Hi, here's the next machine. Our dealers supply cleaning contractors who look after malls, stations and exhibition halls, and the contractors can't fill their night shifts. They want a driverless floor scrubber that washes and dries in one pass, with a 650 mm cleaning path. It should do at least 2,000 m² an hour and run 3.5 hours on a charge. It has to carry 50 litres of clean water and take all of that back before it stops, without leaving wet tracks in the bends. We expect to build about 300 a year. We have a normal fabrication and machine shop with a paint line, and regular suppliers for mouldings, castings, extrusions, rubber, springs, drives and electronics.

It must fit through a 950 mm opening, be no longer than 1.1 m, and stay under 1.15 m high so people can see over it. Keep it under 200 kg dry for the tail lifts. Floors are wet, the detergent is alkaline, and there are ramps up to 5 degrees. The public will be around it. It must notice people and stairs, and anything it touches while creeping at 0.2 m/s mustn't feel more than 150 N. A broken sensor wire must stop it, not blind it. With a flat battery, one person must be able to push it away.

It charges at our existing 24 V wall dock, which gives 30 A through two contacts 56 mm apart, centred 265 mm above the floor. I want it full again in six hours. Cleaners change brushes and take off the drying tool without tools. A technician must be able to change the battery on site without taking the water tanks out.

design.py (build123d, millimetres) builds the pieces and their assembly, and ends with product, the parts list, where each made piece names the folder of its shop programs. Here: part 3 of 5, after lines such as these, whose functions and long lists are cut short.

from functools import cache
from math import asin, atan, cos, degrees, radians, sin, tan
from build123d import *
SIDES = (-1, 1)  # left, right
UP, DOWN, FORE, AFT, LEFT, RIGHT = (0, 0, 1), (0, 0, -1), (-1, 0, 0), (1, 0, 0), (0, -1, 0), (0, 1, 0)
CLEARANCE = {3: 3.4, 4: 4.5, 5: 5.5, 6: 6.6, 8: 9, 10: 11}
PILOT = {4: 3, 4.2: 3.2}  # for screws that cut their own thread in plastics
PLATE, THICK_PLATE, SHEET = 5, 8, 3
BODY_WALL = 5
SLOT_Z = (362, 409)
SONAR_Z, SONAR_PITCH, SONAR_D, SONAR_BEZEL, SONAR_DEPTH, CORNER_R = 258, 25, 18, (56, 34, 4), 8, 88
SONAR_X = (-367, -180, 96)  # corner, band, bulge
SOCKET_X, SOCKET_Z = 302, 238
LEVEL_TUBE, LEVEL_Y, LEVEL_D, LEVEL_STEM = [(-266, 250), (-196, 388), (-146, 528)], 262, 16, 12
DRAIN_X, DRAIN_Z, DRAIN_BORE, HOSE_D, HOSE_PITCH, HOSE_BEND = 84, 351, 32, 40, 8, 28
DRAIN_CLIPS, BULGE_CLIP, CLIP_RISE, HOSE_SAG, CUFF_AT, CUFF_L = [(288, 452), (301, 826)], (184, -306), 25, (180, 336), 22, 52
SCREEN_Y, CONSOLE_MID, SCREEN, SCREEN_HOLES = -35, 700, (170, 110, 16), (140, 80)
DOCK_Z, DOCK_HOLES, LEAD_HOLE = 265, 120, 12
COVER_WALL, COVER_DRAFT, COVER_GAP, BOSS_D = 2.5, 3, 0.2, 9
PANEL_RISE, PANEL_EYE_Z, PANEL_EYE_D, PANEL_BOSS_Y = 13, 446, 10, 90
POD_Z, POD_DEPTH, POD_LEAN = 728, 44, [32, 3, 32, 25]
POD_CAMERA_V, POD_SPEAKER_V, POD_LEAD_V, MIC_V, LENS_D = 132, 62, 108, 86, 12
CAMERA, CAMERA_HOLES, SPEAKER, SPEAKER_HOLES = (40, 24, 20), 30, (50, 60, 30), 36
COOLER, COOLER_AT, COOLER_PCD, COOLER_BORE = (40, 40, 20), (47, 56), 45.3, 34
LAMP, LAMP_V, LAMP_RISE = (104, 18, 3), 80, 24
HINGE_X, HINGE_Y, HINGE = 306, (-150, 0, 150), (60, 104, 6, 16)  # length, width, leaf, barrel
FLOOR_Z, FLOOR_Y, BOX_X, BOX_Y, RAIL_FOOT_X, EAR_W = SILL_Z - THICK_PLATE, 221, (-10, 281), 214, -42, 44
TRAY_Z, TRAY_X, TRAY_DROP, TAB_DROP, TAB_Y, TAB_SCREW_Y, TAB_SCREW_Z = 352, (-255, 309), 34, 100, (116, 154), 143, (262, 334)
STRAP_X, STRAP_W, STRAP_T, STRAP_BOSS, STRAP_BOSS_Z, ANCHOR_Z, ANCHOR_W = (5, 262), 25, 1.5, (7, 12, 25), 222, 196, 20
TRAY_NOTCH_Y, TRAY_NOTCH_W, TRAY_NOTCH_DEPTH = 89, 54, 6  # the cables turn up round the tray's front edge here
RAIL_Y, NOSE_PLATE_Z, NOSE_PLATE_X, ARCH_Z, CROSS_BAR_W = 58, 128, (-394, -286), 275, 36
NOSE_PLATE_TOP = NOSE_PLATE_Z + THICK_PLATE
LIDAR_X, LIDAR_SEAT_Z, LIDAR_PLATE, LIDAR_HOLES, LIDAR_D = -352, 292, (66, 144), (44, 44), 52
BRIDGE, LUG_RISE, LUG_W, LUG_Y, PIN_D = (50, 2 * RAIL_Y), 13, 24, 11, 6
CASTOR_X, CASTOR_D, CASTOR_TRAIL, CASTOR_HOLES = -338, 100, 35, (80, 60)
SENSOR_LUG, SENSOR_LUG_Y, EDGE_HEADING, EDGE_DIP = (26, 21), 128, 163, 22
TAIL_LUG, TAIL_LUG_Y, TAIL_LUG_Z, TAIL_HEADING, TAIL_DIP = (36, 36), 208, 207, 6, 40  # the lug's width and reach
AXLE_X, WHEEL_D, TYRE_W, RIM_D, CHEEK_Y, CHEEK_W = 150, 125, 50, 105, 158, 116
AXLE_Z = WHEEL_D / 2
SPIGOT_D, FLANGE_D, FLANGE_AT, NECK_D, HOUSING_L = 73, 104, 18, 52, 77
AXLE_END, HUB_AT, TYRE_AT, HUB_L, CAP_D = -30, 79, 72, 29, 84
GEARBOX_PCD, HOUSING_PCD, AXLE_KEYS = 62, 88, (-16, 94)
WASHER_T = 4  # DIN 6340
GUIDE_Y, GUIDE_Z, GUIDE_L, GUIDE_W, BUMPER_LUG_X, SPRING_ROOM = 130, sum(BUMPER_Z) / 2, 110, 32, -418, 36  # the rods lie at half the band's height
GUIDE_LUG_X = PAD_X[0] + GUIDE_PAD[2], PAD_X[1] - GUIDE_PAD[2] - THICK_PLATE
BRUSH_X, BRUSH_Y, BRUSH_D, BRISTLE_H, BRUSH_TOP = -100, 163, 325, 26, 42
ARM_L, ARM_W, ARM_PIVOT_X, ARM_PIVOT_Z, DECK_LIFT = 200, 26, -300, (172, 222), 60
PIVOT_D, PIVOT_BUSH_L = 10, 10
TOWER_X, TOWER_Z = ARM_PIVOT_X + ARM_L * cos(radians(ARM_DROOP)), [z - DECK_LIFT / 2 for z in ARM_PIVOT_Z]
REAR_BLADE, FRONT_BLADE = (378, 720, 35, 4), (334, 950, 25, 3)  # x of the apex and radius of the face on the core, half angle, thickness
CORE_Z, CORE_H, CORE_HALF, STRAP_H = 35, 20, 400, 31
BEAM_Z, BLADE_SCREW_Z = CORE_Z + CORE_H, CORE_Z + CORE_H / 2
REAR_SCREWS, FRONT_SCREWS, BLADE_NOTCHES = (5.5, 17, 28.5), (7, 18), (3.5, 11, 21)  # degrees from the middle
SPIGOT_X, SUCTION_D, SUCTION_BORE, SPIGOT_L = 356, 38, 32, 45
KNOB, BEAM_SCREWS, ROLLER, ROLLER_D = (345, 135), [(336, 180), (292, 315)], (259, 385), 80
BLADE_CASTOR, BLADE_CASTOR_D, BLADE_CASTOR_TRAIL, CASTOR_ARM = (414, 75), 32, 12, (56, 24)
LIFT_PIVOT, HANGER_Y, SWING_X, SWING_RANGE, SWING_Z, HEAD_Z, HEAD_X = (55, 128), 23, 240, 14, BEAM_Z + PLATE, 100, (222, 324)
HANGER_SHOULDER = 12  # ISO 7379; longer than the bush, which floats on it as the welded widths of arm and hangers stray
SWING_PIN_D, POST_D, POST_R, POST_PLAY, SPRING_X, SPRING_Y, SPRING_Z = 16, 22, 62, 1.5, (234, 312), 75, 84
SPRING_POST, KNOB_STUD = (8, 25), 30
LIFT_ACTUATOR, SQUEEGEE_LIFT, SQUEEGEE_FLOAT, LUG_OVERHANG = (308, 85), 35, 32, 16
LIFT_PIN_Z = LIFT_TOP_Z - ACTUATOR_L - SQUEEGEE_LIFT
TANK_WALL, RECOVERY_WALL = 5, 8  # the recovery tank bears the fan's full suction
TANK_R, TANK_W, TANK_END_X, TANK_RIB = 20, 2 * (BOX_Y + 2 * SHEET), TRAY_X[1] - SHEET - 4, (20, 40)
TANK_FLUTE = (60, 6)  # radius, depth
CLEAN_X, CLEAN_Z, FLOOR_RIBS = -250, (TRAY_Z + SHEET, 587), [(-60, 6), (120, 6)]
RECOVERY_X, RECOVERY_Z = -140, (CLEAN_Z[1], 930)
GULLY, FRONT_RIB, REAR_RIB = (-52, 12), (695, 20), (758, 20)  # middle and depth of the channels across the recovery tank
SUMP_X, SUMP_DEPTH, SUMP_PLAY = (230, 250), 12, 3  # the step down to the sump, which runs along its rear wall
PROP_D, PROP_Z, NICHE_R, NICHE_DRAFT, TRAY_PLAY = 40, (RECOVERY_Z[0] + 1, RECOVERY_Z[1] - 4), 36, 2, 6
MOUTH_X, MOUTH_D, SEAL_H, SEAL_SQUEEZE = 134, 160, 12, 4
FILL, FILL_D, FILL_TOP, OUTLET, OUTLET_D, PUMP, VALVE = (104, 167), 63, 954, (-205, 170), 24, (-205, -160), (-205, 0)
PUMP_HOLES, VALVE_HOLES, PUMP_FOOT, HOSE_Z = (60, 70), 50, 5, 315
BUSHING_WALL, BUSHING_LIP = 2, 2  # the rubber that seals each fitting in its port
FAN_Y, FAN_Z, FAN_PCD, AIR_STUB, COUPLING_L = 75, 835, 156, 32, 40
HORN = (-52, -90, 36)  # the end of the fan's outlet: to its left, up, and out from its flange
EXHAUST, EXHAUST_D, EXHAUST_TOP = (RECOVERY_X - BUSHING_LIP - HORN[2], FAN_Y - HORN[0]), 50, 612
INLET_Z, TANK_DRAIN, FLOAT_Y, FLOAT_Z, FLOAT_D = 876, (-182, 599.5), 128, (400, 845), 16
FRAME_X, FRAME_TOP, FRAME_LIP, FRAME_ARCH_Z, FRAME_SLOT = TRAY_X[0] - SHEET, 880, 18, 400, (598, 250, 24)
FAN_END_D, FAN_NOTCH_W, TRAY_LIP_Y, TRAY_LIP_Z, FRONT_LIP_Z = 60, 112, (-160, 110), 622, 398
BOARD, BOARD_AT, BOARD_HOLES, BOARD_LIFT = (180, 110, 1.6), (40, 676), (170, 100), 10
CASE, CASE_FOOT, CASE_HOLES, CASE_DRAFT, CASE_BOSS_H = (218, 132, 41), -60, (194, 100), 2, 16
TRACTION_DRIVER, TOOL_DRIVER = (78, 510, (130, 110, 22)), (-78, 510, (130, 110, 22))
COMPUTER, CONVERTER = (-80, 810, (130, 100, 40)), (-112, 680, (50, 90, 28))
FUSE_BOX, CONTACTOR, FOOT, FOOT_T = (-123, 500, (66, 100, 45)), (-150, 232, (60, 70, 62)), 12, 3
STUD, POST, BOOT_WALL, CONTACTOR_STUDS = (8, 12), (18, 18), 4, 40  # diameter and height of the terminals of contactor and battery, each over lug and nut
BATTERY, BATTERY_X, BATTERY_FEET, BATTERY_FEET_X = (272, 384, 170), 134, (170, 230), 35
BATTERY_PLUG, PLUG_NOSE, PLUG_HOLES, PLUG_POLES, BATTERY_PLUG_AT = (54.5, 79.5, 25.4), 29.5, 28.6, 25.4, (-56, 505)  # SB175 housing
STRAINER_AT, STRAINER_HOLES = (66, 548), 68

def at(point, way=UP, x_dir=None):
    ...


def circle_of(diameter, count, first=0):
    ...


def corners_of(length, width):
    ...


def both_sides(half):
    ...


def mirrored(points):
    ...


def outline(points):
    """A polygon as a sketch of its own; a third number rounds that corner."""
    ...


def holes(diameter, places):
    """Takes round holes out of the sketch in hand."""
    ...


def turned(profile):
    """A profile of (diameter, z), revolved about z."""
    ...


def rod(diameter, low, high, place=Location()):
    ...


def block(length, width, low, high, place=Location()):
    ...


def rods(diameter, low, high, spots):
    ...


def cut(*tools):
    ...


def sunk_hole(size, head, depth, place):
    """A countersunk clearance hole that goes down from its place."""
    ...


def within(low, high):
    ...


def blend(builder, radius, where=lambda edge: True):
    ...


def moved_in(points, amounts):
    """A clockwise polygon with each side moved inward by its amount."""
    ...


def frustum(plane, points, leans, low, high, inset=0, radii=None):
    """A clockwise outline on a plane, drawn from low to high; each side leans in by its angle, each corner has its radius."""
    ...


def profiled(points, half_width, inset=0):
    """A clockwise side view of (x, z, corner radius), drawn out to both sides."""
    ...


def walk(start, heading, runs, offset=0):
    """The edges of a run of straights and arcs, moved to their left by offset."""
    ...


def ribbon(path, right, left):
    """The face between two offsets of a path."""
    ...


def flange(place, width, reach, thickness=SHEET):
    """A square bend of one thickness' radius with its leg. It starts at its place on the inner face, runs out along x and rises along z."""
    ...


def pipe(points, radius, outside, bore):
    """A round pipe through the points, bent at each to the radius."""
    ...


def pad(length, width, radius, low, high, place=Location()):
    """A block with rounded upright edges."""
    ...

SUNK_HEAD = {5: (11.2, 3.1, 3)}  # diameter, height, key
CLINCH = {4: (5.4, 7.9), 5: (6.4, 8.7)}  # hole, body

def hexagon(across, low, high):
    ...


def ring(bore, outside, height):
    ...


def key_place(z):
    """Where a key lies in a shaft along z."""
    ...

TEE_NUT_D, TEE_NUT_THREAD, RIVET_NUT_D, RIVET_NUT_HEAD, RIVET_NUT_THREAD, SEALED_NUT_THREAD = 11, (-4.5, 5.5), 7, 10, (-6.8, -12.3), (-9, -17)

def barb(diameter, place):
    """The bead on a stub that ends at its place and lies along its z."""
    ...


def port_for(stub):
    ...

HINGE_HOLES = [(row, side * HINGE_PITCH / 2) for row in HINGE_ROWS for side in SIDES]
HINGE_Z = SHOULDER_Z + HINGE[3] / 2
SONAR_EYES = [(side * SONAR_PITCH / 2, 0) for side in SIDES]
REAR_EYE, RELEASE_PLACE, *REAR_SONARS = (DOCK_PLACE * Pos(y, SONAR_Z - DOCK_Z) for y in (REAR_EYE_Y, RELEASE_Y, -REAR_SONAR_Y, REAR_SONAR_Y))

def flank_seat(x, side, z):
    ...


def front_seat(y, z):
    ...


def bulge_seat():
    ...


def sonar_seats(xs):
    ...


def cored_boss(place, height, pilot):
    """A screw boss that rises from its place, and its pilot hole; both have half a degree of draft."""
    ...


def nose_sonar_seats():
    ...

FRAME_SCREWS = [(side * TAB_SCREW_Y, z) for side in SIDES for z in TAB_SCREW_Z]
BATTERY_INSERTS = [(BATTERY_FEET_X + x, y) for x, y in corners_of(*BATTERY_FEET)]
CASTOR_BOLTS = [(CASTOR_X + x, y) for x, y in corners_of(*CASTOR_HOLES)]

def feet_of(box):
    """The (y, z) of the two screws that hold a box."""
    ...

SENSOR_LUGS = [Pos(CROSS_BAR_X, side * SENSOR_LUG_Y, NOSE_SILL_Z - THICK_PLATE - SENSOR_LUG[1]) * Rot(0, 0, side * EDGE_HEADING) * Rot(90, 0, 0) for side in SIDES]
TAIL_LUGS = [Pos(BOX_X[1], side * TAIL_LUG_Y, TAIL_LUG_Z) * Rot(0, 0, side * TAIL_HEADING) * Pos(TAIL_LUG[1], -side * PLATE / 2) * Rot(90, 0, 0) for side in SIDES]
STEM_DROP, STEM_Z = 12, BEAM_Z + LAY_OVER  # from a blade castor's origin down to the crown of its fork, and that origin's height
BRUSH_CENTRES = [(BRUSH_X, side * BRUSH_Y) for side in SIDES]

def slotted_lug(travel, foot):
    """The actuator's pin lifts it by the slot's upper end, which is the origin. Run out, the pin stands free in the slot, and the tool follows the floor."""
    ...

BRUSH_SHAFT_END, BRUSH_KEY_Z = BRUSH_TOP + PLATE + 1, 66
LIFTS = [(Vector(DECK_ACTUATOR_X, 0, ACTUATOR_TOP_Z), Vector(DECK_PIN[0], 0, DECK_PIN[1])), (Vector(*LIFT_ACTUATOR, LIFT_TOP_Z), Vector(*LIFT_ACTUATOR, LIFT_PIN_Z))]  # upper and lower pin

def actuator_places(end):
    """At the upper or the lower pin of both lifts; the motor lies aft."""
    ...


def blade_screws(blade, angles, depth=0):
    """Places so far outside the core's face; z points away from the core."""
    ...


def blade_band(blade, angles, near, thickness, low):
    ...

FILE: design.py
def make_front_blade():
    with BuildPart() as blade:
        add(blade_band(FRONT_BLADE, FRONT_SCREWS, 0, FRONT_BLADE[3], 0))
        cut(*[block(8, 24, -2, 9, Pos(0, 0, -BLADE_SCREW_Z) * place) for place in blade_screws(FRONT_BLADE, BLADE_NOTCHES)])  # the water comes in here
    return blade.part


def make_rear_strap():
    return blade_band(REAR_BLADE, REAR_SCREWS, REAR_BLADE[3], STRAP_T, BEAM_Z - STRAP_H)


def make_front_strap():
    return blade_band(FRONT_BLADE, FRONT_SCREWS, FRONT_BLADE[3], STRAP_T, BEAM_Z - STRAP_H)


def make_guard_roller():
    half = [(10.2, 7.4), (20, 7.4), (22, 3), (50, 3), (54, 7), (ROLLER_D - 10, 7), (ROLLER_D - 3, 5.5), (ROLLER_D, 2)]
    middle = half[0][1]
    with BuildPart() as roller:
        add(turned([(d, middle + z) for d, z in both_sides(half)]))
        with PolarLocations(18, 6):  # spokes
            add(block(20, 3, middle - 6.5, middle + 6.5))
    return roller.part


def make_star_knob():  # DIN 6336
    with BuildPart() as knob:
        with BuildSketch(Plane.XY.offset(13)):
            Circle(20)
            holes(12, circle_of(44, 7))
        extrude(amount=13)
        add([rod(14, 0, 13), rod(8, -KNOB_STUD, 0)])
    return knob.part


POST_X, POST_L = SWING_X + POST_R, HEAD_Z + THICK_PLATE - SWING_Z - 1
SWING_BOSS = [(SWING_PIN_D + 2, SWING_Z + 1), (28, SWING_Z + 1), (28, SWING_Z + THICK_PLATE), (34, SWING_Z + THICK_PLATE), (34, HEAD_Z - 1.5), (33, HEAD_Z - 1), (SWING_PIN_D + 2, HEAD_Z - 1)]


def make_swing_plate():
    half = [(SWING_X - 26, 24, 14), (SPRING_X[1] - 14, SPRING_Y + 22, 20), (KNOB[0] - 22, KNOB[1] + 21, 12), (KNOB[0] + 20, KNOB[1] + 21, 6), (KNOB[0] + 20, KNOB[1] - 23, 6), (SPIGOT_X - 28, 60, 20)]
    with BuildPart() as plate:
        with BuildSketch():
            add(outline(half + [(x, -y, r) for x, y, r in half[::-1]]))
            holes(SWING_BOSS[1][0] + 0.3, [(SWING_X, 0)])
            holes(6, mirrored([(SPRING_X[1], SPRING_Y)]))
            with Locations(*mirrored([(KNOB[0] + 20, KNOB[1])])):  # open to the rear: the squeegee breaks away
                SlotCenterToCenter(40, CLEARANCE[8], mode=Mode.SUBTRACT)
            reach = SWING_RANGE - degrees(POST_PLAY / POST_R)  # the post meets only the slot's ends
            SlotArc(Edge.make_circle(POST_R, Plane((SWING_X, 0)), -reach, reach), POST_D + 2 * POST_PLAY, mode=Mode.SUBTRACT)
        extrude(amount=THICK_PLATE)
    return plate.part


def make_swing_boss():
    return turned(SWING_BOSS)


def make_stop_post():
    return rod(POST_D, 0, POST_L)


def make_arm_lug():
    """It hangs over the head plate's edge."""
    low, foot, toe = HEAD_Z - LIFT_PIN_Z, HEAD_Z + THICK_PLATE - LIFT_PIN_Z, -LUG_OVERHANG - LUG_W
    return slotted_lug(SQUEEGEE_FLOAT, [(LUG_W / 2, low, 8), (-LUG_OVERHANG, low), (-LUG_OVERHANG, foot), (toe, foot), (toe, foot + THICK_PLATE, 3), (-LUG_OVERHANG, foot + THICK_PLATE, 8)])


def make_head_plate():
    front, back = HEAD_X
    edge, lug = LIFT_ACTUATOR[0] - LUG_OVERHANG, LIFT_ACTUATOR[1]
    with BuildPart() as plate:
        with BuildSketch():
            add(outline([(front, -SPRING_Y - 13, 10), (front, SPRING_Y + 13, 10), (edge - 36, lug + 22, 8), (edge, lug + 22, 4), (edge, lug - 30, 8), (back, 24, 20), (back, -24, 20),
                         (front + 28, -SPRING_Y - 13, 10)]))
            holes(12, [(SWING_X, 0)])
            holes(POST_D + 0.3, [(POST_X, 0)])
            holes(6, mirrored([(SPRING_X[0], SPRING_Y)]))
        extrude(amount=THICK_PLATE)
    return plate.part


def make_lift_bar():
    (x, z), front, middle = LIFT_PIVOT, HEAD_X[0], HEAD_Z + THICK_PLATE / 2
    with BuildPart() as bar:
        with BuildSketch():
            add(outline([(x, z + 13), (front, middle + 12, 30), (front + 25, middle + 12, 3), (front + 25, middle - 24, 3), (front, middle - 24, 30), (x, z - 13)]))
            with Locations(LIFT_PIVOT):
                Circle(13.2)
            holes(12, [LIFT_PIVOT])
            with Locations((front + 20, middle)):  # the head plate is welded into this fork
                Rectangle(40, THICK_PLATE + 0.2, mode=Mode.SUBTRACT)
        extrude(amount=THICK_PLATE)
    return bar.part


# ================================================================ tray, tanks and water
TRAY_TOP = TRAY_Z + SHEET
PUMP_STUDS = [(PUMP[0] + x, PUMP[1] + y) for x, y in corners_of(*PUMP_HOLES)]
VALVE_STUDS = [(VALVE[0] + side * VALVE_HOLES / 2, VALVE[1]) for side in SIDES]
FAN_PLACE = at((RECOVERY_X, FAN_Y, FAN_Z), FORE, LEFT)
FAN_SCREWS = circle_of(FAN_PCD, 3, 30)
PLUG_STUDS = [(side * PLUG_HOLES / 2, PLUG_NOSE) for side in SIDES]
STRAINER_STUDS = [(side * STRAINER_HOLES / 2, 0) for side in SIDES]
LIP_STUDS = feet_of(FUSE_BOX) + [(y + u, z + v) for (y, z), spots in ((BATTERY_PLUG_AT, PLUG_STUDS), (STRAINER_AT, STRAINER_STUDS)) for u, v in spots]


def make_tray():
    """Its front lip takes the tanks' thrust at every stop. Its rear lip holds both, and carries fuse box, battery plug and strainer behind the service door."""
    front, back, lip_x, lip_w, side_x = TRAY_X[0] + 2 * SHEET, TRAY_X[1] - 2 * SHEET, CLEAN_X + SHEET, 2 * TRAY_NOTCH_Y - TRAY_NOTCH_W, (TRAY_X[0] + 14, BOX_X[1] - 15)
    with BuildPart() as tray:
        add(block(back - front, 2 * BOX_Y, TRAY_Z, TRAY_TOP, Pos((front + back) / 2, 0)))
        cut(*[pad(2 * TRAY_NOTCH_DEPTH, TRAY_NOTCH_W, 3, TRAY_Z, TRAY_TOP, Pos(front, side * TRAY_NOTCH_Y)) for side in SIDES])
        cut(block(2 * (lip_x - front), 2 * TRAY_NOTCH_Y, TRAY_Z, TRAY_TOP, Pos(front, 0)))
        for side in SIDES:
            add(flange(at((sum(side_x) / 2, side * BOX_Y, TRAY_Z), DOWN, (0, side, 0)), side_x[1] - side_x[0], TRAY_DROP + SHEET))
            add(flange(at((front, side * sum(TAB_Y) / 2, TRAY_Z), DOWN, FORE), TAB_Y[1] - TAB_Y[0], TAB_DROP + SHEET))
        add(flange(at((lip_x, 0, TRAY_TOP), UP, FORE), lip_w, FRONT_LIP_Z - TRAY_Z))
        add(flange(at((back, sum(TRAY_LIP_Y) / 2, TRAY_TOP), UP, AFT), TRAY_LIP_Y[1] - TRAY_LIP_Y[0], TRAY_LIP_Z - TRAY_Z))
        cut(*[rod(4, -SHEET, 0, at((TRAY_X[1], y, z), AFT)) for y, z in LIP_STUDS])
        cut(*[rod(CLEARANCE[6], 0, SHEET, at((TRAY_X[0], y, z), AFT)) for y, z in FRAME_SCREWS])
        cut(*rods(5, TRAY_Z, TRAY_TOP, PUMP_STUDS + VALVE_STUDS))
        with BuildSketch(Plane.XY.offset(TRAY_Z)):  # outlet and exhaust stray with the moulding
            SlotCenterPoint((Vector(OUTLET) + Vector(EXHAUST)) / 2, OUTLET, EXHAUST_D + 2 * TRAY_PLAY)
        extrude(amount=SHEET, mode=Mode.SUBTRACT)
    return tray.part


def channel(middle, depth):
    """The corners of a rib that runs across a tank: place along the wall, depth."""
    floor, mouth = TANK_RIB
    return [(middle - mouth, 0), (middle - floor, depth), (middle + floor, depth), (middle + mouth, 0)]


def sump(play=0):
    """The corners of the step between the two tanks, from front to rear."""
    floor = RECOVERY_Z[0] - SUMP_DEPTH - play / 3
    return [(SUMP_X[0] - play, RECOVERY_Z[0]), (SUMP_X[1] - play, floor), (TANK_END_X, floor)]


def tank_form(corners, w):
    return profiled([(*corner, TANK_R + 6) for corner in corners], TANK_W / 2, w)


def clean_tank_skin(w=0):
    """The tank, or with w its inside. The step in its top takes the recovery tank's sump and keeps that from sliding forward; a flute stiffens each side."""
    (low, high), (flute, depth) = CLEAN_Z, TANK_FLUTE
    with BuildPart() as tank:
        add(tank_form([(CLEAN_X, low), (CLEAN_X, high), *sump(SUMP_PLAY), (TANK_END_X, low),
                       *[(x, low + d) for rib in FLOOR_RIBS for x, d in channel(*rib)][::-1]], w))
        cut(*[rod(2 * (flute + w), -400, 400, at((0, side * (TANK_W / 2 + flute - depth), (low + high) / 2), AFT)) for side in SIDES])
        blend(tank, 2 * TANK_R - w, within((CLEAN_X + TANK_R, -400, low + 2 * TANK_R), (TANK_END_X - TANK_R, 400, high - 2 * TANK_R)))
        blend(tank, TANK_R - w)
    return tank.part


def recovery_tank_skin(w=0):
    """Its channels stiffen it against the suction. The gully leads spilt water off to the sides, and the fill pipe overflows down its niche."""
    (low, high), radius, reach = RECOVERY_Z, NICHE_R + w, TANK_W / 2
    with BuildPart() as tank:
        add(tank_form([(RECOVERY_X, low), *[(RECOVERY_X + d, z) for z, d in channel(*FRONT_RIB)], (RECOVERY_X, high), *[(x, high - d) for x, d in channel(*GULLY)], (TANK_END_X, high),
                       *[(TANK_END_X - d, z) for z, d in channel(*REAR_RIB)[::-1]], *sump()[::-1]], w))
        with BuildSketch(Plane((*FILL, low - TANK_R))):
            flank = Vector(-radius, 0).rotate(Axis.Z, NICHE_DRAFT) + Vector(0, reach).rotate(Axis.Z, NICHE_DRAFT)
            edges = walk(flank, NICHE_DRAFT - 90, [(reach,), (radius, 180 - 2 * NICHE_DRAFT), (reach,)])
            make_face([*edges, Edge.make_line(edges[-1] @ 1, flank)])
        extrude(amount=high - low + 2 * TANK_R, mode=Mode.SUBTRACT)
        blend(tank, TANK_R + 2 - w, within((FILL[0] - 2 * NICHE_R, FILL[1], low + 2 * TANK_R), (FILL[0] + 2 * NICHE_R, 400, high - 2 * TANK_R)))
        blend(tank, TANK_R - w)
    return tank.part


def rear_port(y, z):
    return at((TANK_END_X, y, z), AFT, DOWN)


OUTLET_PLACE = at((*OUTLET, CLEAN_Z[0]), DOWN)
INLET_PORT, DRAIN_PORT, FLOAT_PORTS = rear_port(0, INLET_Z), rear_port(*TANK_DRAIN), [rear_port(FLOAT_Y, z) for z in FLOAT_Z]
ON_LIP = Pos(0, 0, BUSHING_LIP)
CLEAN_PORTS = [(Pos(*FILL, CLEAN_Z[1]), FILL_D), (OUTLET_PLACE, OUTLET_D), (FLOAT_PORTS[0], port_for(FLOAT_D)),
               (at((*EXHAUST, CLEAN_Z[0]), DOWN), EXHAUST_D), (Pos(*EXHAUST, CLEAN_Z[1]), EXHAUST_D)]
RECOVERY_PORTS = [(Pos(MOUTH_X, 0, RECOVERY_Z[1]), MOUTH_D), (FAN_PLACE, port_for(SUCTION_D)), (INLET_PORT, port_for(SUCTION_D)), (FLOAT_PORTS[1], port_for(FLOAT_D)),
                  *[(FAN_PLACE * Pos(*xy), RIVET_NUT_D) for xy in FAN_SCREWS], (Pos(GULLY[0], 0, RECOVERY_Z[1] - GULLY[1]), PROP_D), (at((GULLY[0], 0, RECOVERY_Z[0]), DOWN), PROP_D)]


def tank(skin, wall, ports):
    with BuildPart() as part:
        add(skin())
        cut(skin(wall), *[rod(diameter, -wall - 2, 2, place) for place, diameter in ports])
    return part.part


def make_clean_tank():
    return tank(clean_tank_skin, TANK_WALL, CLEAN_PORTS)


DRAIN_PORT_DEPTH = TANK_R + 6  # it breaks through the round edge of the sump, level with its floor


def make_recovery_tank():
    with BuildPart() as part:
        add(tank(recovery_tank_skin, RECOVERY_WALL, RECOVERY_PORTS))
        cut(rod(DRAIN_BORE, -DRAIN_PORT_DEPTH, 2, DRAIN_PORT))
    return part.part


def make_tank_strap():
    """A screw at each end draws it down, and takes up what the two mouldings stray in height."""
    foot = STRAP_BOSS_Z - 4
    leg = RECOVERY_Z[1] - TANK_R - foot
    with BuildPart() as strap:
        with BuildSketch(Plane.YZ):
            add(ribbon(((-TANK_W / 2, foot), 90, [(leg,), (TANK_R, -90), (TANK_W - 2 * TANK_R,), (TANK_R, -90), (leg,)]), 0, STRAP_T))
        extrude(amount=STRAP_W / 2, both=True)
    return strap.part


def make_strap_boss():
    return ring(*STRAP_BOSS)


PIPE_WALL, FILL_L, EXHAUST_L = 3, FILL_TOP - CLEAN_Z[1] + TANK_WALL + 3, EXHAUST_TOP - TRAY_Z


def make_fill_pipe():
    return ring(FILL_D - 2 * PIPE_WALL, FILL_D, FILL_L)


def make_exhaust_pipe():
    """It leads the fan's damp air through the clean tank and out under the tray, past the electronics."""
    return ring(EXHAUST_D - 2 * PIPE_WALL, EXHAUST_D, EXHAUST_L)


def make_tank_prop():
    """Welded into the recovery tank's floor and top, it holds them apart."""
    return ring(PROP_D - 2 * PIPE_WALL, PROP_D, PROP_Z[1] - PROP_Z[0])


def ribbed_cap(bore, outside, height, vent=0):
    """It stands on z = 0, open below."""
    with BuildPart() as cap:
        add(turned([(bore, 0), (outside, 0), (outside, height - 3), (outside - 6, height), (vent, height), (vent, height - 3), (bore, height - 3)]))
        cut(*rods(3, 3, height, circle_of(outside + 1, 16)))
    return cap.part


def make_fill_cap():
    """Drawn free: it stretches over the pipe."""
    return ribbed_cap(FILL_D - 1.5, FILL_D + 8, 20, vent=2)


def make_mouth_seal():
    """Drawn free. Its lip hooks under the tank's edge; its hollow bead is drawn solid"""
    top, edge = SEAL_H, -RECOVERY_WALL
    return turned([(MOUTH_D - 6, edge - 3), (MOUTH_D, edge - 3), (MOUTH_D + 3, edge), (MOUTH_D, edge), (MOUTH_D, 0), (MOUTH_D + 22, 0), (MOUTH_D + 22, top - 2), (MOUTH_D + 18, top), (MOUTH_D - 2, top),
                   (MOUTH_D - 6, top - 2)])


DISH_BRIM, DISH_D, DISH_DEPTH, DISH_WALL = MOUTH_D + 28, (MOUTH_D - 10, MOUTH_D - 40), 18, 3.3  # the dish's diameter at brim and floor


def dish_skin(w=0, brim=DISH_BRIM):
    """The mouth cover lies on its back here, with the face that seals on z = 0."""
    top, foot = (d / 2 for d in DISH_D)
    corners = moved_in([(0, -10), (0, DISH_DEPTH), (foot, DISH_DEPTH), (top, 0), (brim / 2, 0), (brim / 2, -10)], [0, w, w, w, 0, 0])
    with BuildPart() as dish:
        with BuildSketch(Plane.XZ):
            add(outline([(*corner, radius) for corner, radius in zip(corners, (0, 0, 10 - w, 4 + w, 0, 0))]))
        revolve(axis=Axis.Z)
    return dish.part


def make_mouth_cover():
    """It hangs in the seal and follows the tank's top. At work the suction draws it down with 90 N (4 kPa), which squeezes the bead by a third, as drawn."""
    with BuildPart() as cover:
        add(dish_skin())
        cut(dish_skin(DISH_WALL))
    return cover.part


def make_fan():
    """Its inlet is a stub that reaches into the tank."""
    with BuildPart() as fan:
        add(turned([(0, -AIR_STUB), (SUCTION_D, -AIR_STUB), (SUCTION_D, 0), (FAN_PCD + 14, 0), (FAN_PCD + 14, 3), (142, 3), (142, 56), (132, 62), (92, 62), (88, 104), (FAN_END_D, 112), (0, 112)]))
        outlet = at(HORN, RIGHT)
        add([rod(SUCTION_D, 0, -HORN[1], outlet), barb(SUCTION_D, outlet), barb(SUCTION_D, Pos(0, 0, -AIR_STUB))])
        cut(rod(SUCTION_BORE, -AIR_STUB, 40), rod(126, 24, 50), rod(SUCTION_BORE - 2, 0, -HORN[1], outlet), *rods(CLEARANCE[5], 0, 3, FAN_SCREWS))
    return fan.part


def make_coupling():
    """Drawn free: it stretches over the beads of two stubs, which meet in its middle."""
    return turned([(d, z * COUPLING_L / 2) for d, z in ((SUCTION_D - 1, -1), (SUCTION_D + 8, -1), (SUCTION_D + 8, 1), (SUCTION_D - 1, 1))])


STUB_GAP, MUFFLER_L = 1, 150


def make_muffler():
    """Its tail hangs free in the exhaust pipe."""
    neck = COUPLING_L / 2 + 2
    with BuildPart() as muffler:
        add(turned([(SUCTION_BORE, STUB_GAP), (SUCTION_D, STUB_GAP), (SUCTION_D, neck), (56, neck + 6), (56, 105), (SUCTION_D, 111), (SUCTION_D, MUFFLER_L), (SUCTION_BORE, MUFFLER_L)]))
        add(barb(SUCTION_D, Pos(0, 0, STUB_GAP)))
    return muffler.part


def slotted_cup(diameter, low, high):
    """A screen cup that is open at its top."""
    with BuildPart() as cup:
        add(rod(diameter, low, high))
        cut(rod(diameter - 2, low + 1, high), *[block(diameter + 2, 5, low + 8, high - 8, Rot(0, 0, 22.5 * k)) for k in range(8)])
    return cup.part


RISER_AT, CAGE_AT, CAGE_D, CAGE_H, SEAT_RISE, DUCT_H, BALL_D = -44, -106, 64, 80, 56, 14, 54  # from the end of the fan's stub


def make_float_cage():
    """The fan's intake: a riser to a duct under the tank's ceiling, and hanging from that a screen with the shut-off ball. Its y points up."""
    riser, cage, duct = (at((0, SEAT_RISE, z), RIGHT) for z in (RISER_AT, CAGE_AT, (RISER_AT + CAGE_AT) / 2))
    length = RISER_AT - CAGE_AT + CAGE_D
    with BuildPart() as intake:
        add([pipe([(0, 0, -STUB_GAP), (0, 0, RISER_AT), riser.position], SUCTION_D / 2 + 2, SUCTION_D, SUCTION_BORE), barb(SUCTION_D, at((0, 0, -STUB_GAP), DOWN))])
        add([pad(length, CAGE_D + 2, CAGE_D / 2, 0, DUCT_H, at(duct.position, RIGHT, UP)), cage * slotted_cup(CAGE_D, -CAGE_H, 0)])
        cut(pad(length - 2, CAGE_D, CAGE_D / 2 - 1, 1, DUCT_H - 1, at(duct.position, RIGHT, UP)), rod(SUCTION_BORE, 0, 1, riser), rod(SUCTION_D + 2, 0, 1, cage))
    return intake.part


def make_float_ball():
    with BuildPart() as ball:
        Sphere(BALL_D / 2)
    return ball.part


def make_debris_basket():
    """It is open on top, which is toward -x, and pulls out of its coupling to be emptied."""
    neck = COUPLING_L / 2 + 2
    with BuildPart() as basket:
        add([slotted_cup(80, -neck - 90, -neck), barb(SUCTION_D, at((0, 0, -STUB_GAP), DOWN))])
        add(turned([(SUCTION_BORE, -neck), (80, -neck), (80, 1.5 - neck), (SUCTION_D, 1.5 - neck), (SUCTION_D, -STUB_GAP), (SUCTION_BORE, -STUB_GAP)]))
        cut(block(30, 80, -neck - 86, -neck - 4, Pos(-40, 0)))
    return basket.part


def elbow(outside, stub, reach, drop):
    """A hose elbow with a collar on z = 0; its stub goes down through the wall and its leg along x."""
    with BuildPart() as part:
        add([pipe([(0, 0, -stub), (0, 0, reach), (drop, 0, reach)], outside / 2 + 2, outside, outside - 6), ring(outside - 1, outside + 10, 3)])
        add([barb(outside, Pos(0, 0, -stub)), barb(outside, at((drop, 0, reach), FORE))])
    return part.part


INLET_REACH, INLET_DROP, DRAIN_STUB, DRAIN_REACH, DRAIN_DROP = 40, 55, 22, 20, 40
INLET_TURN = 45  # the elbow points so many degrees to the left: the bow in the suction hose is the squeegee's slack
SUMP_STUB, SUMP_REACH, SUMP_TURN, DRAIN_RISE = 13, 26, 20, 6  # the hose leaves the sump so many degrees to the left, and falls to the body's elbow by so many


def make_inlet_elbow():
    return elbow(SUCTION_D, AIR_STUB, INLET_REACH, INLET_DROP)


def make_drain_elbow():
    return elbow(DRAIN_BORE, DRAIN_STUB, DRAIN_REACH, DRAIN_DROP)


def make_sump_elbow():
    """It is welded into the recovery tank's lowest edge."""
    with BuildPart() as part:
        add([pipe([(0, 0, -SUMP_STUB), (0, 0, SUMP_REACH), (DRAIN_DROP, 0, SUMP_REACH)], DRAIN_BORE / 2 + 2, DRAIN_BORE, DRAIN_BORE - 6), barb(DRAIN_BORE, at((DRAIN_DROP, 0, SUMP_REACH), FORE))])
    return part.part


def make_float_switch():
    with BuildPart() as switch:
        add([turned([(0, 16), (9, 16), (10, 6), (FLOAT_D, 6), (FLOAT_D, -10), (8, -10), (8, -22), (FLOAT_D - 1, -24), (FLOAT_D - 1, -66), (0, -68)]), hexagon(21, 0, 6), barb(FLOAT_D, Pos(0, 0, -10))])
    return switch.part


OUTLET_BARBS, OUTLET_REACH = (-86, -66), 26  # to the level tube and to the strainer


def make_tank_outlet():
    """It is welded into the tank's floor. The level hose's barb points forward, the strainer's to the right."""
    gauge, feed = (at((0, 0, z), way) for z, way in zip(OUTLET_BARBS, (FORE, RIGHT)))
    with BuildPart() as outlet:
        add(turned([(0, TANK_WALL), (OUTLET_D, TANK_WALL), (OUTLET_D, 0), (36, 0), (36, -3), (20, -8), (18, OUTLET_BARBS[0] - 8), (0, OUTLET_BARBS[0] - 8)]))
        add([rod(11, 0, OUTLET_REACH, gauge), rod(9, 0, OUTLET_REACH, feed)])
        cut(rod(12, OUTLET_BARBS[0] - 4.5, TANK_WALL), rod(8, 0, OUTLET_REACH, gauge), rod(6.5, 0, OUTLET_REACH, feed))
    return outlet.part


STRAINER_BARBS, STRAINER_REACH = ((-11, 13), (11, 31)), 40  # in and out: height, and distance from the lip


def make_strainer():
    """Its foot lies on z = 0 and its y points up. With the tap shut, the bowl is screwed off by hand."""
    bowl = at((0, -16, 24), LEFT)
    with BuildPart() as strainer:
        add([pad(STRAINER_HOLES + 14, 20, 4, 0, FOOT_T), pad(44, 32, 5, 0, 44), rod(14, 44, 50), pad(10, 34, 4, 50, 56)])
        add([bowl * turned([(0, 0), (40, 0), (40, 14), (36, 14), (34, 60), (28, 66), (0, 66)])] + [rod(9, 0, STRAINER_REACH, at((0, v, out), AFT)) for v, out in STRAINER_BARBS])
        cut(*rods(CLEARANCE[4], 0, FOOT_T, STRAINER_STUDS))
    return strainer.part


def make_pump():
    """It hangs from z = 0; the head with both barbs lies toward +y."""
    level = HOSE_Z - TRAY_Z
    with BuildPart() as pump:
        add([pad(PUMP_HOLES[0] + 14, PUMP_HOLES[1] + 14, 6, -PUMP_FOOT, 0), pad(30, 50, 3, -20, 0), rod(46, -46, 20, at((0, 0, level), RIGHT)), pad(48, 48, 8, 20, 42, at((0, 0, level), RIGHT))])
        add([rod(9, 42, 58, at((0, 0, level + rise), RIGHT)) for rise in (-8, 8)])
        cut(*rods(CLEARANCE[5], -PUMP_FOOT, 0, corners_of(*PUMP_HOLES)))
    return pump.part


def make_valve():
    """It hangs from z = 0 by its coil; one inlet to the left, two outlets below."""
    level = HOSE_Z - TRAY_Z
    with BuildPart() as valve:
        add([pad(VALVE_HOLES + 14, 20, 4, -PUMP_FOOT, 0), pad(32, 30, 4, -22, -PUMP_FOOT), pad(26, 40, 5, level - 14, -22), rod(9, 0, 34, at((0, 0, level + 8), LEFT))])
        add(rods(6, level - 30, level - 14, [(0, side * 12) for side in SIDES]))
        cut(*rods(CLEARANCE[5], -PUMP_FOOT, 0, [(side * VALVE_HOLES / 2, 0) for side in SIDES]))
    return valve.part


# ================================================================ electrics
BOARD_SCREWS = corners_of(*BOARD_HOLES) + corners_of(BOARD_HOLES[0] / 3, BOARD_HOLES[1])
BOARD_POSTS = [(BOARD_AT[0] + y, BOARD_AT[1] + z) for y, z in BOARD_SCREWS]
BOARD_PLACE = at((FRAME_X + BOARD_LIFT, *BOARD_AT), AFT, RIGHT)
CASE_PLACE = at((FRAME_X + SHEET, *BOARD_AT), AFT, RIGHT)

def make_electronics_frame():
    low, (slot_z, slot_w, slot_h) = TRAY_Z - TAB_DROP, FRAME_SLOT
    with BuildPart() as frame:
        with BuildSketch(Plane.YZ.offset(FRAME_X)):
            with Locations((0, (low + FRAME_TOP) / 2)):
                Rectangle(2 * TAB_Y[1], FRAME_TOP - low)
            with Locations((0, low)):
                RectangleRounded(2 * TAB_Y[0], 2 * (FRAME_ARCH_Z - low), 20, mode=Mode.SUBTRACT)
            with Locations((0, slot_z)):
                SlotOverall(slot_w, slot_h, mode=Mode.SUBTRACT)
            holes(CLEARANCE[6], FRAME_SCREWS)
            holes(CLEARANCE[4], [(BOARD_AT[0] + u, BOARD_AT[1] + v) for u, v in corners_of(*CASE_HOLES)])
            holes(CLINCH[4][0], [foot for box in (TRACTION_DRIVER, TOOL_DRIVER, COMPUTER, CONVERTER) for foot in feet_of(box)])
            holes(4.2, BOARD_POSTS)
            holes(slot_h, [(0, POD_Z + POD_LEAD_V)])
            with Locations((FAN_Y, FRAME_TOP)):  # the suction fan strays with both tanks; its motor draws fresh air from behind the pod
                SlotCenterToCenter(2 * (FRAME_TOP - FAN_Z), FAN_NOTCH_W, rotation=90, mode=Mode.SUBTRACT)
        extrude(amount=SHEET)
        add([flange(at((FRAME_X, side * TAB_Y[1], (low + FRAME_TOP) / 2), FORE, (0, side, 0)), FRAME_TOP - low, FRAME_LIP + SHEET) for side in SIDES])
    return frame.part


def case_skin(w=0):
    width, height, depth = CASE
    with BuildPart() as case:
        add(frustum(Plane.XY, [(-width / 2, -height), (-width / 2, height / 2), (width / 2, height / 2), (width / 2, -height)], [CASE_DRAFT] * 4, -w, depth - w, w, [0, 8, 8, 0]))
        blend(case, 5 - w, within((-width, -height + 10, depth - 4), (width, height, 2 * depth)))
        split(bisect_by=Plane.XZ.offset(w - CASE_FOOT), keep=Keep.BOTTOM)
    return case.part


def case_wells():
    """They core the bosses from outside, down to the length that the screws need."""
    return [Pos(*uv) * Solid.make_cone(3.5, 4, CASE[2] - CASE_BOSS_H, Plane.XY.offset(CASE_BOSS_H)) for uv in corners_of(*CASE_HOLES)]


def make_board_case():
    """A hood over the control board and its plugs. It is open only below, where the leads come in."""
    top, step = CASE[2] - COVER_WALL / 2, CASE_BOSS_H - COVER_WALL
    with BuildPart() as case:
        add(case_skin())
        cut(case_skin(COVER_WALL))
        for uv in corners_of(*CASE_HOLES):
            add(Pos(*uv) * turned([(0, 0), (BOSS_D, 0), (BOSS_D + 0.4, step - 2), (12, step), (13, top), (0, top)]))
            cut(cored_boss(Pos(*uv), CASE_BOSS_H, PILOT[4.2])[1])
        cut(*case_wells())
    return case.part


def make_grommet(length, width, thickness=SHEET):
    """Drawn free. It lines a slot or a round hole in a plate that lies on z = 0."""
    with BuildPart() as grommet:
        for grow, low, high, mode in ((6, -2, 0, Mode.ADD), (0.4, 0, thickness, Mode.ADD), (2, thickness, thickness + 2, Mode.ADD), (-5, -2, thickness + 2, Mode.SUBTRACT)):
            with BuildSketch(Plane.XY.offset(low)):
                SlotOverall(length + grow, width + grow) if length > width else Circle((width + grow) / 2)
            extrude(amount=high - low, mode=mode)
    return grommet.part


def make_edge_trim(length):
    """Drawn free. It grips the floor of a notch, which lies along y on z = 0."""
    with BuildPart() as trim:
        add(block(SHEET + 4, length, -8, 2))
        cut(block(SHEET - 0.4, length, -8, 0))
    return trim.part


def box_place(box, x, way):
    """z points out of the plate that a box is screwed to, y up."""
    return at((x, box[0], box[1]), way, Vector(UP).cross(Vector(way)))


def make_cased_unit(box, fins=0, studs=0):
    """A bought unit on a base with a foot above and below; fins cool it, studs take cable lugs."""
    width, height, depth = box[2]
    with BuildPart() as unit:
        add([pad(width, height, 3, 0, depth), pad(min(width, 30), height + 2 * FOOT, 3, 0, FOOT_T)])
        cut(*rods(CLEARANCE[4], 0, FOOT_T, [(0, end * (height + FOOT) / 2) for end in SIDES]))
        if fins:
            cut(*[block(5, height, depth - 6, depth, Pos((k - (fins - 1) / 2) * 10, 0)) for k in range(fins)])
        if studs:
            add(rods(STUD[0], depth, depth + STUD[1], [(0, end * studs / 2) for end in SIDES]))
    return unit.part


FUSE_GLANDS, GLAND = {"plus": (1, 19, 30), "minus": (1, -19, 30), "main": (-1, -19, 30), "return": (-1, 19, 30), "key": (1, -19, 13)}, (15, 12)  # upper or lower end, and place there


def make_fuse_box():
    _, height, depth = FUSE_BOX[2]
    with BuildPart() as box:
        add([make_cased_unit(FUSE_BOX), pad(FUSE_BOX[2][0] + 2, height + 2, 4, depth - 4, depth)])
        add([rod(GLAND[0], 0, GLAND[1], at((u, end * height / 2, out), (0, end, 0))) for end, u, out in FUSE_GLANDS.values()])
    return box.part


def make_battery_plug(fixed):
    """One of two housings that mate about the origin. The fixed one lies above; the other has a handle and is pulled off downward."""
    width, length, depth = BATTERY_PLUG
    way, body, half = 1 if fixed else -1, length - PLUG_NOSE, (depth / 2 - 0.1, depth / 2 + 0.1)
    with BuildPart() as plug:
        add([pad(width, body, 3, 0, depth, Pos(0, way * length / 2)), block(width - 6, PLUG_NOSE, *((0, half[0]) if fixed else (half[1], depth)))])
        if fixed:
            cut(*rods(CLEARANCE[4], 0, FOOT_T, PLUG_STUDS), *rods(13, FOOT_T, depth, PLUG_STUDS))
        else:
            add(pad(width - 10, 12, 3, depth, depth + 30, Pos(0, -length / 2)))
            cut(block(width - 22, 12, depth, depth + 22, Pos(0, -length / 2)))
    return plug.part


def make_boot(diameter, height):
    """Drawn free: it stretches over a terminal."""
    bore, outside, top = diameter - 0.4, diameter + 2 * BOOT_WALL, height + BOOT_WALL
    return turned([(bore, 0), (outside, 0), (outside, top - 2), (outside - 4, top), (0, top), (0, height), (bore, height)])


BATTERY_STEP = (60, -50, BATTERY[2] - 35)  # the terminals stand in a sunk corner of the case: its front, its right side, its floor
BATTERY_POSTS, CHARGE_PORTS, CHARGE_PORT = [(108, -68), (108, -98)], [(122, -126), (122, -152), (122, -178)], (16, 24, 18)  # plus, minus; dock, socket, CAN


def make_battery():
    """It is screwed down from below, and drawn out by the grip in its rear face."""
    length, width, height = BATTERY
    with BuildPart() as battery:
        add(pad(length, width, 8, 0, height))
        cut(*rods(6, 0, 15, BATTERY_INSERTS))
        grip = at((length / 2, 30, height / 2), AFT, RIGHT)
        cut(pad(120, 32, 8, -30, 0, grip), pad(120, 50, 8, -30, -10, grip * Pos(0, 9)))
        x, y, z = BATTERY_STEP
        cut(block(length, width, z, height, Pos(x + length / 2, y - width / 2)))
        add(rods(POST[0], z, z + POST[1], BATTERY_POSTS) + [pad(*CHARGE_PORT[:2], 2, z, z + CHARGE_PORT[2], Pos(*xy)) for xy in CHARGE_PORTS])
    return battery.part


def make_control_board():
    with BuildPart() as board:
        with BuildSketch():
            RectangleRounded(*BOARD[:2], 3)
            holes(3.2, BOARD_SCREWS)
        extrude(amount=BOARD[2])
    return board.part


def make_lidar():
    top = SLOT_Z[1] - 6 - LIDAR_SEAT_Z - PLATE
    with BuildPart() as lidar:
        add([pad(58, 58, 8, 0, 50), turned([(0, 50), (LIDAR_D, 50), (LIDAR_D, top - 34), (LIDAR_D - 8, top - 32), (LIDAR_D - 2, top - 6), (LIDAR_D - 2, top - 1), (LIDAR_D - 4, top), (0, top)])])
        cut(*rods(4, 0, 10, corners_of(*LIDAR_HOLES)))
    return lidar.part


def tapped_unit(size, spots, depth):
    """A bought box that stands on z = 0, with M4 holes in its back."""
    with BuildPart() as unit:
        add(pad(*size[:2], 3, 0, size[2]))
        cut(*rods(4, 0, depth, spots))
    return unit.part


CAMERA_SCREWS, SPEAKER_SCREWS = ([(side * span / 2, 0) for side in SIDES] for span in (CAMERA_HOLES, SPEAKER_HOLES))


def make_camera():
    with BuildPart() as camera:
        add([tapped_unit(CAMERA, CAMERA_SCREWS, CAMERA[2]), turned([(0, CAMERA[2]), (LENS_D, CAMERA[2]), (LENS_D, CAMERA[2] + 7), (LENS_D - 3, CAMERA[2] + 7), (0, CAMERA[2] + 6)])])
    return camera.part


def make_speaker():
    with BuildPart() as speaker:
        add(tapped_unit(SPEAKER, SPEAKER_SCREWS, 10))
        cut(turned([(0, SPEAKER[2]), (44, SPEAKER[2]), (16, SPEAKER[2] - 9), (0, SPEAKER[2] - 6)]))
    return speaker.part


def make_cooling_fan():
    """It blows toward -z; its rotor isn't drawn."""
    length, width, depth = COOLER
    with BuildPart() as fan:
        add(pad(length, width, 3, 0, depth))
        cut(rod(width - 3, 0, depth), *rods(PILOT[4.2], 0, depth, circle_of(COOLER_PCD, 4, 45)))
        add([rod(18, 0, depth - 1), block(length, 2, 0, 3), block(2, width, 0, 3)])
    return fan.part


def make_screen():
    with BuildPart() as screen:
        add(tapped_unit(SCREEN, corners_of(*SCREEN_HOLES), 10))
        chamfer(screen.edges().group_by(Axis.Z)[-1], 2)
        cut(block(SCREEN[0] - 16, SCREEN[1] - 22, SCREEN[2] - 0.5, SCREEN[2]))
    return screen.part


DOCK_CONTACTS = [(side * 28, 0) for side in SIDES]


def make_dock_block():
    with BuildPart() as dock:
        add(pad(DOCK_HOLES + 24, 40, 6, 0, 14))
        cut(*rods(5, 0, 11, [(side * DOCK_HOLES / 2, 0) for side in SIDES]), *[Pos(*xy) * make_dock_contact() for xy in DOCK_CONTACTS])
    return dock.part


def make_dock_contact():
    return pad(40, 24, 3, 12, 15)


def panel_switch(head):
    """A 22 mm operator; its collar lies on z = 0 and its nut behind the body's wall."""
    with BuildPart() as switch:
        add(turned([(0, -47), (21, -47), (21, -16), (22, -16), (22, 0), (29.5, 0), (29.5, 11), *head]))
    return switch.part


def make_stop_button():
    return panel_switch([(20, 11), (20, 24), (40, 26), (40, 34), (30, 38), (0, 39)])


def make_key_switch():
    with BuildPart() as switch:
        add([panel_switch([(24, 14), (0, 14)]), block(2, 8, 14, 24), rod(22, -1.5, 1.5, at((0, 0, 33), AFT))])
    return switch.part


RELEASE_DEPTH = 40


def make_release_handle():
    """Pulled and turned, it holds both brakes open by their cables; its two contacts then break both channels of the stop circuit."""
    with BuildPart() as handle:
        add([turned([(0, -RELEASE_DEPTH), (19, -RELEASE_DEPTH), (19, -16), (22, -16), (22, 0), (29.5, 0), (29.5, 5), (10, 5), (10, 28), (0, 28)]), pad(16, 60, 7, 24, 36)])
    return handle.part


def make_switch_nut():
    with BuildPart() as ring_nut:
        add(hexagon(27, 0, 6))
        cut(rod(22, 0, 6))
    return ring_nut.part


# ================================================================ what is fitted to the outside
def make_sonar(curved=False):
    """Two ultrasonic heads in one rubber bezel, drawn free; a bead on each sleeve springs out behind the wall. At a corner of the body its back is hollowed."""
    length, width, height = SONAR_BEZEL
    with BuildPart() as sonar:
        with BuildSketch(Plane.XY.offset(-6 * curved)):
            SlotOverall(length, width)
        extrude(amount=height + 6 * curved)
        chamfer(sonar.edges().group_by(Axis.Z)[-1], 1.5)
        if curved:
            cut(rod(2 * CORNER_R, -width, width, at((0, 0, -CORNER_R), RIGHT)))
        with Locations(*SONAR_EYES):
            add(turned([(0, 1), (SONAR_D + 0.6, 1), (SONAR_D + 0.6, -BODY_WALL - 0.5), (SONAR_D + 2, -BODY_WALL - 0.5), (SONAR_D - 0.5, -SONAR_DEPTH), (0, -SONAR_DEPTH)]))
    return sonar.part


def make_sonar_ring():
    return turned([(SONAR_D - 3, 0), (SONAR_D + 3, 0), (SONAR_D + 2, 1), (SONAR_D - 2, 1)])


def make_lamp():
    with BuildPart() as lamp:
        add(pad(*LAMP[:2], 2, 0, LAMP[2]))
        chamfer(lamp.edges().group_by(Axis.Z)[-1], 1)
    return lamp.part


def make_charge_socket():
    """Its barrel is M22 x 1.5; the nut lies behind the body's wall."""
    return turned([(0, -26), (19, -26), (19, -16), (22, -16), (22, 0), (38, 0), (38, 3), (34, 5), (20, 5), (20, 0), (18, 0), (18, -6), (0, -6)])


def make_socket_insert():
    with BuildPart() as insert:
        add([rod(18, -6, 0), rod(20, 0, 4)])
        cut(*rods(3, -4, 4, circle_of(9, 3, 90)))
    return insert.part


def make_hinge_leaf(middle):
    """One leaf of a torque hinge; the pin lies along y through the origin and the leaf toward +x."""
    length, width, leaf, barrel = HINGE
    knuckles = [(-length / 4 + 0.2, length / 4 - 0.2)] if middle else [(-length / 2, -length / 4), (length / 4, length / 2)]
    pin = at((0, 0, 0), RIGHT)
    with BuildPart() as hinge:
        add(pad(width / 2 - barrel / 2 - 1, length, 4, -barrel / 2, leaf - barrel / 2, Pos((width / 2 + barrel / 2 + 1) / 2, 0)))
        for low, high in knuckles:
            add([rod(barrel, low, high, pin), block(barrel, high - low, -barrel / 2, leaf - barrel / 2, Pos(barrel / 2, (low + high) / 2))])
        if middle:
            cut(rod(6.05, -length / 2, length / 2, pin))
        else:
            add(rod(6, -length / 2, length / 2, pin))
        cut(*[sunk_hole(5, SUNK_HEAD[5][0], leaf, Pos(*xy, leaf - barrel / 2)) for xy in HINGE_HOLES])
    return hinge.part


def clip_places():
    """x lies across the drain hose and y along it."""
    low, high = (flank_seat(x, -1, z) for x, z in DRAIN_CLIPS)
    rise = high.position - low.position
    return [at(place.position, Plane(place).z_dir, way.cross(Plane(place).z_dir)) for place, way in ((low, rise), (high, rise), (bulge_seat(), Vector(AFT)))]


def hose_course():
    """The corners of the drain hose, from the body's wall to the cuff."""
    wall = flank_seat(DRAIN_X, -1, DRAIN_Z)
    low, high, _ = ((place * Pos(0, 0, CLIP_RISE)).position for place in clip_places())
    rise = (high - low).normalized()
    foot = low - rise * (low.Z - DRAIN_Z + 6)
    return [(wall * Pos(0, 0, 1)).position, (wall * Pos(0, 0, HOSE_BEND + 12)).position, Vector(HOSE_SAG[0], foot.Y, HOSE_SAG[1]), foot, high + rise * CUFF_AT]


def cuff_place():
    *_, foot, top = hose_course()
    return at(top, top - foot, Vector(RIGHT).cross(top - foot))


def make_drain_hose():
    course = hose_course()
    with BuildLine() as path:
        FilletPolyline(*course, radius=[HOSE_BEND, 200, 2 * HOSE_BEND])
    line = Wire(path.edges())
    count = 2 * round(line.length / HOSE_PITCH)
    sections, across_it = [], Vector(UP)
    for k in range(count + 1):
        way = line % (k / count)
        across_it = (across_it - way * across_it.dot(way)).normalized()
        sections.append(Wire.make_circle(HOSE_D / 2 - 2 * (k % 2), Plane(line @ (k / count), across_it, way)))
    with BuildPart() as hose:
        add(Solid.make_loft(sections, ruled=True))
        with BuildSketch(Plane(course[0], z_dir=course[1] - course[0])):
            Circle((DRAIN_BORE - 1) / 2)  # drawn free: it stretches over the elbow
        sweep(path=line, mode=Mode.SUBTRACT)
    return hose.part


def make_hose_clamp():
    """A worm-drive clamp, drawn as tightened."""
    with BuildPart() as clamp:
        add([ring(HOSE_D - 1.5, HOSE_D, 8), rod(8, -10, 10, at((HOSE_D / 2 + 3.5, 0, 4), RIGHT)), at((HOSE_D / 2 + 3.5, 0, 4), RIGHT) * hexagon(6, 10, 15)])
    return clamp.part


def make_drain_cuff():
    """A tether on its aft side keeps the cap."""
    root, bend = (HOSE_D + 7) / 2, 5
    with BuildPart() as cuff:
        add(turned([(DRAIN_BORE, 0), (HOSE_D + 3, 0), (2 * root, 3), (2 * root, CUFF_L - 16), (HOSE_D + 4, CUFF_L - 14), (HOSE_D + 4, CUFF_L + 12), (DRAIN_BORE, CUFF_L + 12)]))
        with BuildSketch(Plane.XZ):
            add(ribbon(((root - 2, 8), 0, [(9,), (bend, 90), (CUFF_L - 10,), (bend, 90), (4.5,)]), -1, 1))
        extrude(amount=6, both=True)
    return cuff.part


def make_drain_cap():
    return ribbed_cap(HOSE_D + 4, HOSE_D + 12, 20)


def make_hose_clip():
    with BuildPart() as clip:
        with BuildSketch(Plane.XZ):
            with Locations((0, CLIP_RISE)):
                Circle(HOSE_D / 2 + 2.5)
            Rectangle(18, 8, align=(Align.CENTER, Align.MIN))
            holes(HOSE_D, [(0, CLIP_RISE)])
            with Locations((0, CLIP_RISE + HOSE_D / 2)):
                Rectangle(HOSE_D - 6, HOSE_D, mode=Mode.SUBTRACT)
        extrude(amount=8, both=True)
        cut(sunk_hole(5, SUNK_HEAD[5][0], 6, Pos(0, 0, CLIP_RISE - HOSE_D / 2 - 0.5)))
    return clip.part


LEVEL_POINTS = [Vector(x, LEVEL_Y, z) for x, z in LEVEL_TUBE]
LEVEL_ENDS = [at(end, RIGHT, LEVEL_POINTS[1] - end) for end in LEVEL_POINTS[::2]]


LEVEL_CATCHES, LEVEL_TIPS = (29.5, 21), (48, 24)  # of the lower and the upper elbow, behind the body's wall


def gauge_elbow(catch, nipple, bore):
    """Its stem goes down through the body's wall and catches behind it; the tube goes on along x."""
    stem = [(LEVEL_STEM, -11), (LEVEL_STEM, -catch), (LEVEL_STEM + 0.8, -catch), (LEVEL_STEM - 0.2, -catch - 3), *nipple]
    with BuildPart() as part:
        add(turned([(0, 10), (16, 10), (20, 8), (20, -11), *stem, (0, stem[-1][1])]))
        add([rod(LEVEL_D + 2, 0, 12, at((0, 0, 0), AFT)), rod(LEVEL_STEM, 0, 28, at((0, 0, 0), AFT)), barb(LEVEL_STEM, at((28, 0, 0), FORE))])
        cut(rod(bore, stem[-1][1], 4.5), rod(8.5, 0, 28, at((0, 0, 0), AFT)))
    return part.part


def make_level_elbow():
    return gauge_elbow(LEVEL_CATCHES[0], [(11, -LEVEL_CATCHES[0] - 3), (11, -LEVEL_TIPS[0])], 8)


def make_vent_elbow():
    """A thin hose is pushed into its stem, and vents the gauge above the filler's mouth."""
    return gauge_elbow(LEVEL_CATCHES[1], [], 4)


def make_level_tube():
    """Pulled off its upper elbow and lowered, it drains the clean tank."""
    low, high = ((place * Pos(12, 0, 0)).position for place in LEVEL_ENDS)
    return pipe([low, LEVEL_POINTS[1], high], 1500, LEVEL_D, LEVEL_STEM)


# ================================================================ assembly
def lying(spots, z, way=UP):
    return [at((x, y, z), way) for x, y in spots]


def on_each(places, spots, z=0):
    return [place * Pos(*spot, z) for place in places for spot in spots]


def flipped(places):
    return [place * Rot(180, 0, 0) for place in places]


def outward(x, y, z):
    """A place on each side, looking out."""
    return [at((x, side * y, z), (0, side, 0), AFT) for side in SIDES]


if __name__ == "__main__":
    wheels = outward(AXLE_X, CHEEK_Y, AXLE_Z)
    brushes = [Pos(x, y) for x, y in BRUSH_CENTRES]
    castor = Pos(CASTOR_X, 0, NOSE_PLATE_Z)
    blade_castors = [Pos(x, y, STEM_Z) * Rot(0, 0, 180) for x, y in mirrored([BLADE_CASTOR])]
    bush_rise = THICK_PLATE + 1.1  # from the inner face of a rail or tower to the arm beside it
    lift_bar_y = HANGER_Y + bush_rise + (HANGER_SHOULDER - PIVOT_BUSH_L) / 2  # each bush lies in the middle of its shoulder
    arm_ends = [(x, z) for pivot_z, tower_z in zip(ARM_PIVOT_Z, TOWER_Z) for x, z in ((ARM_PIVOT_X, pivot_z), (TOWER_X, tower_z))]
    (upper_pins, lower_pins), actuators = zip(*LIFTS), actuator_places(0)
    pins = [at(pin + Vector(LEFT) * (LUG_Y + PLATE), LEFT, FORE) for pin in upper_pins + lower_pins]
    boxes = [box_place(box, x, way) for box, x, way in ((TRACTION_DRIVER, FRAME_X, FORE), (TOOL_DRIVER, FRAME_X, FORE), (COMPUTER, FRAME_X + SHEET, AFT), (CONVERTER, FRAME_X + SHEET, AFT),
                                                         (CONTACTOR, BOX_X[1], AFT))]
    box_feet = [where * Pos(0, end * (box[2][1] + FOOT) / 2) for where, box in zip(boxes, (TRACTION_DRIVER, TOOL_DRIVER, COMPUTER, CONVERTER, CONTACTOR)) for end in SIDES]
    terminals = [boxes[4] * Pos(0, end * CONTACTOR_STUDS / 2, CONTACTOR[2][2]) for end in SIDES]
    fuse_box, battery_plug, strainer = (box_place(where, TRAY_X[1], AFT) for where in (FUSE_BOX, BATTERY_PLUG_AT, STRAINER_AT))
    guides = [at((x, side * GUIDE_Y, GUIDE_Z), AFT, RIGHT) for x in GUIDE_LUG_X for side in SIDES]
    pads = flipped(guides[:2]) + on_each(guides[2:], [(0, 0)], THICK_PLATE)
    sump_elbow = DRAIN_PORT * Rot(0, 0, -SUMP_TURN)
    flat_sonars, corner_sonars = sonar_seats(SONAR_X[1:]) + nose_sonar_seats() + REAR_SONARS, sonar_seats(SONAR_X[:1])
    eye_seat = front_seat(0, PANEL_EYE_Z) * Rot(0, 0, 90)
    fan, inlet = FAN_PLACE * ON_LIP, INLET_PORT * ON_LIP * Rot(0, 0, -INLET_TURN)
    intake, basket, muffler = fan * Pos(0, 0, -AIR_STUB), INLET_PORT * ON_LIP * Pos(0, 0, -AIR_STUB), fan * at(HORN, LEFT)
    hinges = [Pos(HINGE_X, y, HINGE_Z) for y in HINGE_Y]
    socket, drain_seat = flank_seat(SOCKET_X, -1, SOCKET_Z), flank_seat(DRAIN_X, -1, DRAIN_Z) * Pos(0, 0, -BODY_WALL - 0.1) * Rot(180, 0, -DRAIN_RISE)
    spring_ends = [(x, side * SPRING_Y) for x in SPRING_X for side in SIDES]
    edge_sensors = [lug * Rot(0, 0, -dip) * Rot(turn, 0, 0) * Pos(0, 0, PLATE / 2)
                    for lugs, dip, turns in ((SENSOR_LUGS, EDGE_DIP, (180, 0)), (TAIL_LUGS, TAIL_DIP, (0, 180))) for lug, turn in zip(lugs, turns)]

    # Where each small or repeated piece stands; it comes in along its own z
    place = {
        "Castor bolt": lying(CASTOR_BOLTS, NOSE_PLATE_TOP),
        "Castor nut": lying(CASTOR_BOLTS, NOSE_PLATE_Z - 3, DOWN),
        "Gearbox screw": on_each(wheels, circle_of(GEARBOX_PCD, 4), FLANGE_AT),
        "Housing screw": on_each(wheels, circle_of(HOUSING_PCD, 4, 45), FLANGE_AT),
        "Key": [wheel * key_place(z) for wheel in wheels for z in AXLE_KEYS] + [brush * key_place(BRUSH_KEY_Z) for brush in brushes],
        "Shaft washer": on_each(wheels, [(0, 0)], HUB_AT + HUB_L) + lying(BRUSH_CENTRES, BRUSH_TOP, DOWN),
        "Shaft screw": on_each(wheels, [(0, 0)], HUB_AT + HUB_L + WASHER_T) + lying(BRUSH_CENTRES, BRUSH_TOP - WASHER_T, DOWN),
        "Hub cap": wheels,
